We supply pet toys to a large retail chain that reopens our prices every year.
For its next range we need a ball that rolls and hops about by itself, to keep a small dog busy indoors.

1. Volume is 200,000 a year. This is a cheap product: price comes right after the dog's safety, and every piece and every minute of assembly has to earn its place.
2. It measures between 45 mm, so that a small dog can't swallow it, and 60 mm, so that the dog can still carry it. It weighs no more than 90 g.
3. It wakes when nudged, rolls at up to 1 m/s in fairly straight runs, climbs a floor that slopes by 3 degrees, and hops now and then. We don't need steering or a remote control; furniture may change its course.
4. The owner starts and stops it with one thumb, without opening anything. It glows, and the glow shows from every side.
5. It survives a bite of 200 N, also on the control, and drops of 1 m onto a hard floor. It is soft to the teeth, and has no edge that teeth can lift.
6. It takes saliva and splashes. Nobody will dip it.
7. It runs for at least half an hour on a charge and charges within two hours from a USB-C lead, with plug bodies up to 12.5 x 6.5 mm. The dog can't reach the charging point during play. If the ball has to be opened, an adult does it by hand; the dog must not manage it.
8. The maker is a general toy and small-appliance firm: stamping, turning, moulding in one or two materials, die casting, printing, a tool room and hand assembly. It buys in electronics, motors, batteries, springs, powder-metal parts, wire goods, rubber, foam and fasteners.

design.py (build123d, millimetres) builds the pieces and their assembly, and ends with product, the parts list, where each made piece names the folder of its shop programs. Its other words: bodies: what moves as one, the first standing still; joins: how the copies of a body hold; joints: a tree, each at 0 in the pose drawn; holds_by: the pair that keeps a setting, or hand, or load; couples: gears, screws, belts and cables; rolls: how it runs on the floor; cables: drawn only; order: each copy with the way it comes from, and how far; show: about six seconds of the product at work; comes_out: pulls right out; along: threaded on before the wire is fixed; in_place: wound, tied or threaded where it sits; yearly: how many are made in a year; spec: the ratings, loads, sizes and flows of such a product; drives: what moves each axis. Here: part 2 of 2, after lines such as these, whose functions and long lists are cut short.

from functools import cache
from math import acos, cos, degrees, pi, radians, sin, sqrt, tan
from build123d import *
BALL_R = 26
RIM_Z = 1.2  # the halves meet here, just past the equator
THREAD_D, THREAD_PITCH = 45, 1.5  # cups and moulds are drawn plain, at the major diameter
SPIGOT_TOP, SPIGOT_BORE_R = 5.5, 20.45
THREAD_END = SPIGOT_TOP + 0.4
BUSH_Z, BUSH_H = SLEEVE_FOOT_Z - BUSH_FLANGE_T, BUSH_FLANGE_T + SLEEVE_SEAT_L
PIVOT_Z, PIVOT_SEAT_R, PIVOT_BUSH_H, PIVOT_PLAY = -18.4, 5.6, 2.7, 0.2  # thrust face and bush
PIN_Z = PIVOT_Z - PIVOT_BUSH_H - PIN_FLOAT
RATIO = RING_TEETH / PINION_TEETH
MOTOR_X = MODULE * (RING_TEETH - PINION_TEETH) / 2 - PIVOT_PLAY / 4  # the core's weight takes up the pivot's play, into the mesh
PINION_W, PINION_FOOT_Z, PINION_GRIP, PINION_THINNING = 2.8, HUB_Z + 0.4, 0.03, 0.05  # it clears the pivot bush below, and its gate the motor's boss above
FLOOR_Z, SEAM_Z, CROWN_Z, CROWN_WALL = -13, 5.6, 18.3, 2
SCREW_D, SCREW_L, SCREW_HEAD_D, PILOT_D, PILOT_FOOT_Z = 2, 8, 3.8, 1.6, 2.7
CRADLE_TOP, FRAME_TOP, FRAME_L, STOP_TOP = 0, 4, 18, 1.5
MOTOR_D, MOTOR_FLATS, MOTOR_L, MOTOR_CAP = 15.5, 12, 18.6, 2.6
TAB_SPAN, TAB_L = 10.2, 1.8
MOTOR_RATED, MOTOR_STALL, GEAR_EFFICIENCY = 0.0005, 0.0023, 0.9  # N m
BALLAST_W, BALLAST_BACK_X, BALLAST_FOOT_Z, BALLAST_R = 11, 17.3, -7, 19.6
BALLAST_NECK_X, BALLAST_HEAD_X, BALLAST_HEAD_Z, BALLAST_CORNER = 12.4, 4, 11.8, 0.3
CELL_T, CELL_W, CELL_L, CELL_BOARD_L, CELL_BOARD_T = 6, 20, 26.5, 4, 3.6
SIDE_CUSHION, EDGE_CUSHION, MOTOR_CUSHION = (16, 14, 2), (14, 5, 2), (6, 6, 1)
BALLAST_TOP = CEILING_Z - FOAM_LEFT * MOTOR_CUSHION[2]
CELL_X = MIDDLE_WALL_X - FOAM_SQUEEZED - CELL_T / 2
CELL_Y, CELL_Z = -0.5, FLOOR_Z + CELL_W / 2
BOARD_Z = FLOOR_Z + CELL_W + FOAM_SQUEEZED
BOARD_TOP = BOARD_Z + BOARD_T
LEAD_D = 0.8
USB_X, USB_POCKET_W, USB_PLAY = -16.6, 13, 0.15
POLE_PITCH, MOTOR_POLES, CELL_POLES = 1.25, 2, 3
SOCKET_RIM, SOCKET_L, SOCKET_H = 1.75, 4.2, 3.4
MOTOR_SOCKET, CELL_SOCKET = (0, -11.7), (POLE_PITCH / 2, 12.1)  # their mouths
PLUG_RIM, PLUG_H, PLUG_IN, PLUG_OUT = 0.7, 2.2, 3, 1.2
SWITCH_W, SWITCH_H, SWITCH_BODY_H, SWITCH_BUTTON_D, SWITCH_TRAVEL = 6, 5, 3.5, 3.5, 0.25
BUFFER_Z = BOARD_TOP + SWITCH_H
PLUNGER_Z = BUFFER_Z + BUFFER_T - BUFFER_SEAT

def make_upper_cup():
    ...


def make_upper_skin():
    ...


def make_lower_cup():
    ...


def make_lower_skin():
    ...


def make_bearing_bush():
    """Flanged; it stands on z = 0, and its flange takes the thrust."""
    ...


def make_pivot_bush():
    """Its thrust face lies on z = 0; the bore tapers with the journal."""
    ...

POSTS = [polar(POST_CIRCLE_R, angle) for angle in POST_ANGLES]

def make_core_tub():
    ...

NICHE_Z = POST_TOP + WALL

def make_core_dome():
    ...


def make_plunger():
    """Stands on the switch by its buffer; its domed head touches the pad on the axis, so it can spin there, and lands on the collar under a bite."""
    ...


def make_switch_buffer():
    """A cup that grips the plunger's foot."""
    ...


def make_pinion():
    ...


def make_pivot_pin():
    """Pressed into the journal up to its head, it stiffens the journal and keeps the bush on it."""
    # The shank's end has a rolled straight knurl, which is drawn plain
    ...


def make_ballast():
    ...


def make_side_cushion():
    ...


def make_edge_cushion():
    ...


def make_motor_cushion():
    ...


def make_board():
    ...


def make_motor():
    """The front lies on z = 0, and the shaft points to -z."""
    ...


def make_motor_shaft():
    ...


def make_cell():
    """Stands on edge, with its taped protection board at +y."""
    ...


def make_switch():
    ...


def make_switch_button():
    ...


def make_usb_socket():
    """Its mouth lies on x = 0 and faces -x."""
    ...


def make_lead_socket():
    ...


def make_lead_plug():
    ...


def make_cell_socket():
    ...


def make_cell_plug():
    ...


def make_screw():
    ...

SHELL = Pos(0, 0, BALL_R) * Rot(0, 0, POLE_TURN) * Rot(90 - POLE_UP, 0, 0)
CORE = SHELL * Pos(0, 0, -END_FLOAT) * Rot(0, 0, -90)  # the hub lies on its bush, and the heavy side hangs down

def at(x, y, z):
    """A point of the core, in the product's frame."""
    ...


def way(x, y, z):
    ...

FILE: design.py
if __name__ == "__main__":
    screw, edge_cushion = make_screw(), make_edge_cushion()
    assembly = Compound(children=[
        CORE * make_core_tub(),  # Core tub-1
        CORE * make_core_dome(),  # Core dome-1
        CORE * Pos(0, 0, PIN_Z) * make_pivot_pin(),  # Pivot pin-1
        CORE * Pos(MOTOR_X, 0, FLOOR_Z) * make_motor(),  # Motor-1
        CORE * Pos(MOTOR_X, 0, FLOOR_Z) * make_motor_shaft(),  # Motor shaft-1
        CORE * Pos(MOTOR_X, 0, PINION_FOOT_Z) * make_pinion(),  # Pinion-1
        CORE * Pos(0, BALLAST_W / 2, 0) * Rot(90, 0, 0) * make_ballast(),  # Ballast-1
        CORE * Pos(CELL_X, CELL_Y, CELL_Z) * make_cell(),  # Cell-1
        CORE * Pos(CELL_X + CELL_T / 2, CELL_Y, (FLOOR_Z + FRAME_TOP) / 2) * Rot(0, 90, 0) * Rot(0, 0, 90) * make_side_cushion(),  # Side cushion-1
        CORE * Pos(CELL_X, CELL_Y, FLOOR_Z + CELL_W) * Rot(0, 0, 90) * edge_cushion,  # Edge cushion-1
        CORE * Pos(CELL_X, CELL_Y + CELL_L / 2, STOP_TOP - EDGE_CUSHION[0] / 2 + 0.5) * Rot(-90, 0, 90) * edge_cushion,  # Edge cushion-2
        CORE * Pos((BALLAST_HEAD_X + BALLAST_NECK_X) / 2, 0, BALLAST_TOP) * make_motor_cushion(),  # Motor cushion-1
        CORE * Pos(0, 0, BOARD_Z) * make_board(),  # Board-1
        CORE * Pos(USB_X, 0, BOARD_TOP) * make_usb_socket(),  # USB socket-1
        CORE * Pos(0, 0, BOARD_TOP) * Rot(0, 0, 90) * make_switch(),  # Switch-1
        CORE * Pos(0, 0, BOARD_TOP) * make_switch_button(),  # Switch button-1
        CORE * Pos(*MOTOR_SOCKET, BOARD_TOP) * Rot(0, 0, 180) * make_lead_socket(),  # Lead socket-1
        CORE * Pos(*MOTOR_SOCKET, BOARD_TOP) * Rot(0, 0, 180) * make_lead_plug(),  # Lead plug-1
        CORE * Pos(*CELL_SOCKET, BOARD_TOP) * make_cell_socket(),  # Cell socket-1
        CORE * Pos(*CELL_SOCKET, BOARD_TOP) * make_cell_plug(),  # Cell plug-1
        CORE * Pos(0, 0, BUFFER_Z) * make_switch_buffer(),  # Switch buffer-1
        CORE * Pos(0, 0, PLUNGER_Z) * make_plunger(),  # Plunger-1
        *[CORE * Pos(x, y, NICHE_Z) * screw for x, y in POSTS],  # Screw
        SHELL * make_lower_cup(),  # Lower cup-1
        SHELL * make_lower_skin(),  # Lower skin-1
        SHELL * Pos(0, 0, PIVOT_Z) * Rot(180, 0, 0) * make_pivot_bush(),  # Pivot bush-1
        SHELL * make_upper_cup(),  # Upper cup-1
        SHELL * make_upper_skin(),  # Upper skin-1
        SHELL * Pos(0, 0, BUSH_Z) * make_bearing_bush(),  # Bearing bush-1
    ])

UP, DOWN = way(0, 0, 1), way(0, 0, -1)
PINK, MILKY = "#f096b6 plastic", "#f2f4f8 plastic"
MOTOR = "small brushed DC motor 030, 3.7 V, 13000 rpm, 1.1 A and 2.3 mN m at stall, knurled shaft"
SWITCH = "tactile switch 6 x 6 x 5, surface mount, 1.6 N"
PLUG_Z = BOARD_TOP + SOCKET_H / 2
TAB_Z = FLOOR_Z + MOTOR_L + 1


def lead(colour, *points):
    return {"d": LEAD_D, "finish": f"{colour} pvc", "through": [["core", at(*point), way(*heading)] for point, heading in points]}


def into_plug(socket, poles, pole):
    """Up through the board's notch, and over into the plug's first (-1) or last (1) pole."""
    side = 1 if socket[1] > 0 else -1
    x, y = socket[0] + pole * (poles - 1) * POLE_PITCH / 2, socket[1] + side * PLUG_OUT
    return [((x, y + side * 2.8, PLUG_Z - 2.8), (0, 0, 1)), ((x, y, PLUG_Z), (0, -side, 0))]


product = {
    "name": "Self-rolling pet ball",
    "yearly": 200000,
    "pieces": {
        "Upper skin": {"folder": "upper_skin", "material": "TPU", "finish": PINK},
        "Lower skin": {"folder": "lower_skin", "material": "TPU", "finish": MILKY},  # translucent: it carries the glow
        "Upper cup": {"folder": "upper_cup", "material": "ABS", "finish": MILKY,
                      "threads": [{"male": False, "d": THREAD_D, "pitch": THREAD_PITCH, "from": [0, 0, RIM_Z], "to": [0, 0, THREAD_END]}]},
        "Lower cup": {"folder": "lower_cup", "material": "ABS", "finish": MILKY,
                      "threads": [{"male": True, "d": THREAD_D, "pitch": THREAD_PITCH, "from": [0, 0, SPIGOT_TOP], "to": [0, 0, RIM_Z]}]},
        "Bearing bush": {"folder": "bearing_bush", "material": "acetal (POM)", "finish": "white plastic"},
        "Pivot bush": {"folder": "pivot_bush", "material": "acetal (POM)", "finish": "white plastic"},
        "Core tub": {"folder": "core_tub", "material": "PA6", "finish": MILKY},  # natural nylon: its hub ends in a journal
        "Core dome": {"folder": "core_dome", "material": "PA6", "finish": MILKY},  # natural nylon: its collar is a journal
        "Plunger": {"folder": "plunger", "material": "acetal (POM)", "finish": "white plastic"},
        "Pinion": {"folder": "pinion", "material": "acetal (POM)", "finish": "white plastic"},
        "Pivot pin": {"folder": "pivot_pin", "material": "cold-heading steel C10C", "finish": "nickel steel"},
        "Ballast": {"folder": "ballast", "material": "sintered steel", "finish": "blackened steel"},
        "Side cushion": {"folder": "side_cushion", "material": "foam", "finish": "black foam"},
        "Edge cushion": {"folder": "edge_cushion", "material": "foam", "finish": "black foam"},
        "Motor cushion": {"folder": "motor_cushion", "material": "foam", "finish": "black foam"},
        "Switch buffer": {"folder": "switch_buffer", "material": "silicone", "finish": "grey rubber"},
        "Board": {"folder": "board", "material": "FR4", "finish": "green plastic"},
        "Motor": {"bought": MOTOR, "material": "steel", "finish": "zinc steel", "grams": 10.7},
        "Motor shaft": {"bought": MOTOR, "material": "steel", "finish": "steel", "grams": 0.35},
        "Cell": {"bought": "lithium polymer pouch cell 602025, 3.7 V, 200 mAh, 10 C, with protection board and leads",
                 "material": "foil pouch, lithium polymer", "finish": "silver foil", "grams": 6},
        "Switch": {"bought": SWITCH, "material": "pa6", "finish": "black plastic", "grams": 0.25},
        "Switch button": {"bought": SWITCH, "material": "pom", "finish": "grey plastic", "grams": 0.06},
        "USB socket": {"bought": "USB-C receptacle, 6 contacts, 5 V 3 A, GCT USB4125", "material": "stainless steel", "finish": "steel", "grams": 0.5},
        "Lead socket": {"bought": "header Molex PicoBlade 53261-0271, 2 poles, 1.25 mm, 2 A", "material": "nylon", "finish": "#efe6cf plastic", "grams": 0.1},
        "Lead plug": {"bought": "plug Molex PicoBlade 51021-0200, 2 poles, 1.25 mm, 2 A", "material": "nylon", "finish": "white plastic", "grams": 0.05},
        "Cell socket": {"bought": "header Molex PicoBlade 53261-0371, 3 poles, 1.25 mm, 2 A", "material": "nylon", "finish": "#efe6cf plastic", "grams": 0.12},
        "Cell plug": {"bought": "plug Molex PicoBlade 51021-0300, 3 poles, 1.25 mm, 2 A", "material": "nylon", "finish": "white plastic", "grams": 0.06},
        "Screw": {"bought": f"TAPPING {SCREW_D}x{SCREW_L}"},
    },
    "bodies": {
        "core": [],  # it also floats a little along its axis
        "lower half": ["Lower cup-1", "Lower skin-1", "Pivot bush-1"],
        "upper half": ["Upper cup-1", "Upper skin-1", "Bearing bush-1"],
        "rotor": ["Motor shaft-1", "Pinion-1"],
        "plunger": ["Plunger-1", "Switch buffer-1", "Switch button-1"],  # the buffer only stands on the button, whose spring returns all three
    },
    "joins": [
        ["Upper skin-1", "Upper cup-1", "overmould"],
        ["Lower skin-1", "Lower cup-1", "overmould"],
        ["Bearing bush-1", "Upper cup-1", "press"],
        ["Pivot bush-1", "Lower cup-1", "press"],
        ["Pivot pin-1", "Core tub-1", "press"],
        ["Switch buffer-1", "Plunger-1", "press"],
        ["Pinion-1", "Motor shaft-1", "press"],
        *[[name, "Cell-1", "glue"] for name in ("Side cushion-1", "Edge cushion-1", "Edge cushion-2")],  # self-adhesive
        ["Motor cushion-1", "Ballast-1", "glue"],
        ["USB socket-1", "Board-1", "solder"],
        ["Switch-1", "Board-1", "solder"],
        *[[f"{name} socket-1", "Board-1", "solder"] for name in ("Lead", "Cell")],
        *[[f"{name} plug-1", f"{name} socket-1", "press"] for name in ("Lead", "Cell")],  # a friction lock that pulls out by hand
    ],
    "joints": [
        {"name": "shell", "type": "hinge", "on": "core", "moves": "lower half", "at": at(0, 0, 0), "axis": UP},
        {"name": "motor", "type": "hinge", "on": "core", "moves": "rotor", "at": at(MOTOR_X, 0, FLOOR_Z), "axis": UP},
        {"name": "open", "type": "screw", "on": "lower half", "moves": "upper half", "at": at(0, 0, 0), "axis": UP, "pitch": THREAD_PITCH,
         "range": [0, 360 * (SPIGOT_TOP - RIM_Z) / THREAD_PITCH], "comes_out": True, "holds_by": ["Lower skin-1", "Upper skin-1"]},
        # The finger dents the soft pad onto the plunger; the pad is drawn at rest
        {"name": "switch", "type": "slide", "on": "core", "moves": "plunger", "at": at(0, 0, PLUNGER_Z), "axis": DOWN, "range": [0, SWITCH_TRAVEL]},
    ],
    "couples": [{"follows": "motor", "drive": "shell", "ratio": RATIO, "between": ["Pinion-1", "Lower cup-1"]}],
    "drives": [{"joint": "shell", "by": ["Motor-1", "Motor shaft-1"],
                "rated": MOTOR_RATED * RATIO * GEAR_EFFICIENCY, "peak": MOTOR_STALL * RATIO * GEAR_EFFICIENCY, "speed": 10800}],
    "rolls": {"along": way(0, -1, 0), "wheels": [["shell", "Lower skin-1"]], "driven_by": "shell"},
    # Rails: VBUS, 5 V and 0.2 A from the USB socket, feeds only the charger, which watches a thermistor over the cell.
    # VBAT, 3.7 V and up to 2 A from the protected cell, comes by the red and black leads and the three-pole plug; it feeds controller and bridge.
    # VLED, 0.1 A, is switched from VBAT and feeds the three LEDs.
    # Motor, 1.1 A at stall: a bridge of four 4 A transistors, by the two-pole plug (2 A) and the red and blue leads (28 AWG). No brake or encoder.
    # A shunt in the bridge's return tells the controller the torque; it stops a motor that draws over 0.7 A for half a second.
    # Vibration switch and button sit on the board, each on an input of the controller; the button stops the motor.
    "cables": [
        *[lead(colour, ((CELL_X + pole * 0.7, CELL_Y + CELL_L / 2, STOP_TOP + 1.5), (0, 1, 0)), *into_plug(CELL_SOCKET, CELL_POLES, pole)) for colour, pole in (("red", 1), ("black", -1))],
        lead("red", ((MOTOR_X, -TAB_SPAN / 2, TAB_Z), (-1, -0.4, 0)), ((2.2, -11.5, 5.6), (-0.4, -1, 0)), *into_plug(MOTOR_SOCKET, MOTOR_POLES, 1)),
        lead("blue", ((MOTOR_X, TAB_SPAN / 2, TAB_Z), (-1, 0, 0)), ((3.5, 0, TAB_Z), (-0.2, -1, 0)), ((0.9, -11, 5.6), (-0.25, -1, 0)), *into_plug(MOTOR_SOCKET, MOTOR_POLES, -1)),
    ],
    "order": [
        {"put": ["Lower cup-1"]},
        {"put": ["Lower skin-1"], "in_place": "poured"},  # both skins are injected over their cups
        {"group": "cushioned cell", "steps": [
            {"put": ["Cell-1"]},
            {"put": ["Side cushion-1"], "from": way(1, 0, 0), "travel": 5},
            {"put": ["Edge cushion-1"], "from": UP, "travel": 5},
            {"put": ["Edge cushion-2"], "from": way(0, 1, 0), "travel": 5}]},
        {"group": "electronics", "steps": [
            {"put": ["Board-1"]},
            {"put": ["Switch-1", "Switch button-1"], "from": UP, "travel": 6},
            {"put": ["USB socket-1", "Lead socket-1", "Cell socket-1"], "from": UP, "travel": 6}]},
        {"group": "drive core", "steps": [
            {"put": ["Core tub-1"]},
            {"put": ["Motor-1", "Motor shaft-1"], "from": UP, "travel": 32},
            {"put": ["Pinion-1"], "from": DOWN, "travel": 10},
            {"put": ["Pivot bush-1"], "from": DOWN, "travel": 8},
            {"put": ["Pivot pin-1"], "from": DOWN, "travel": 14},
            {"put": ["@cushioned cell"], "from": UP, "travel": 32},
            {"put": ["@electronics"], "from": UP, "travel": 40},
            {"put": ["Lead plug-1"], "from": way(0, -1, 0), "travel": 12},
            {"put": ["Cell plug-1"], "from": way(0, 1, 0), "travel": 12},
            {"put": ["Ballast-1"], "from": UP, "travel": 48},
            {"put": ["Motor cushion-1"], "from": UP, "travel": 54},
            {"put": ["Switch buffer-1"], "from": UP, "travel": 55},
            {"put": ["Core dome-1"], "from": UP, "travel": 72},
            {"put": ["Plunger-1"], "from": UP, "travel": 82},  # through the collar into the buffer; its head spares the switch
            {"put": [f"Screw-{k + 1}" for k in range(len(POSTS))], "from": UP, "travel": 88}]},
        {"put": ["@drive core"], "from": UP, "travel": 45},  # turned until the teeth mesh; the last 2 mm press its bush home
        {"group": "button half", "steps": [
            {"put": ["Upper cup-1"]},
            {"put": ["Upper skin-1"], "in_place": "poured"},
            {"put": ["Bearing bush-1"], "from": DOWN, "travel": 25}]},
        {"put": ["@button half"], "from": UP, "travel": 160},
    ],
    "show": [
        {"move": {"switch": SWITCH_TRAVEL}, "seconds": 0.5},
        {"move": {"switch": 0}, "seconds": 0.3},
        {"light": True, "seconds": 0.7},
        {"move": {"shell": 540}, "seconds": 2.5},
        {"move": {"shell": 0}, "seconds": 2},
    ],
    "spec": {
        "size": [2 * BALL_R] * 3,
        "grams": 73,
        "volts": 3.7,
        "run_hours": 0.6,
        "loads": [{"on": "Upper skin-1", "newtons": 200, "way": [0, 0, -1], "at": [0, 0, 2 * BALL_R]}],  # a small dog's bite
    },
}
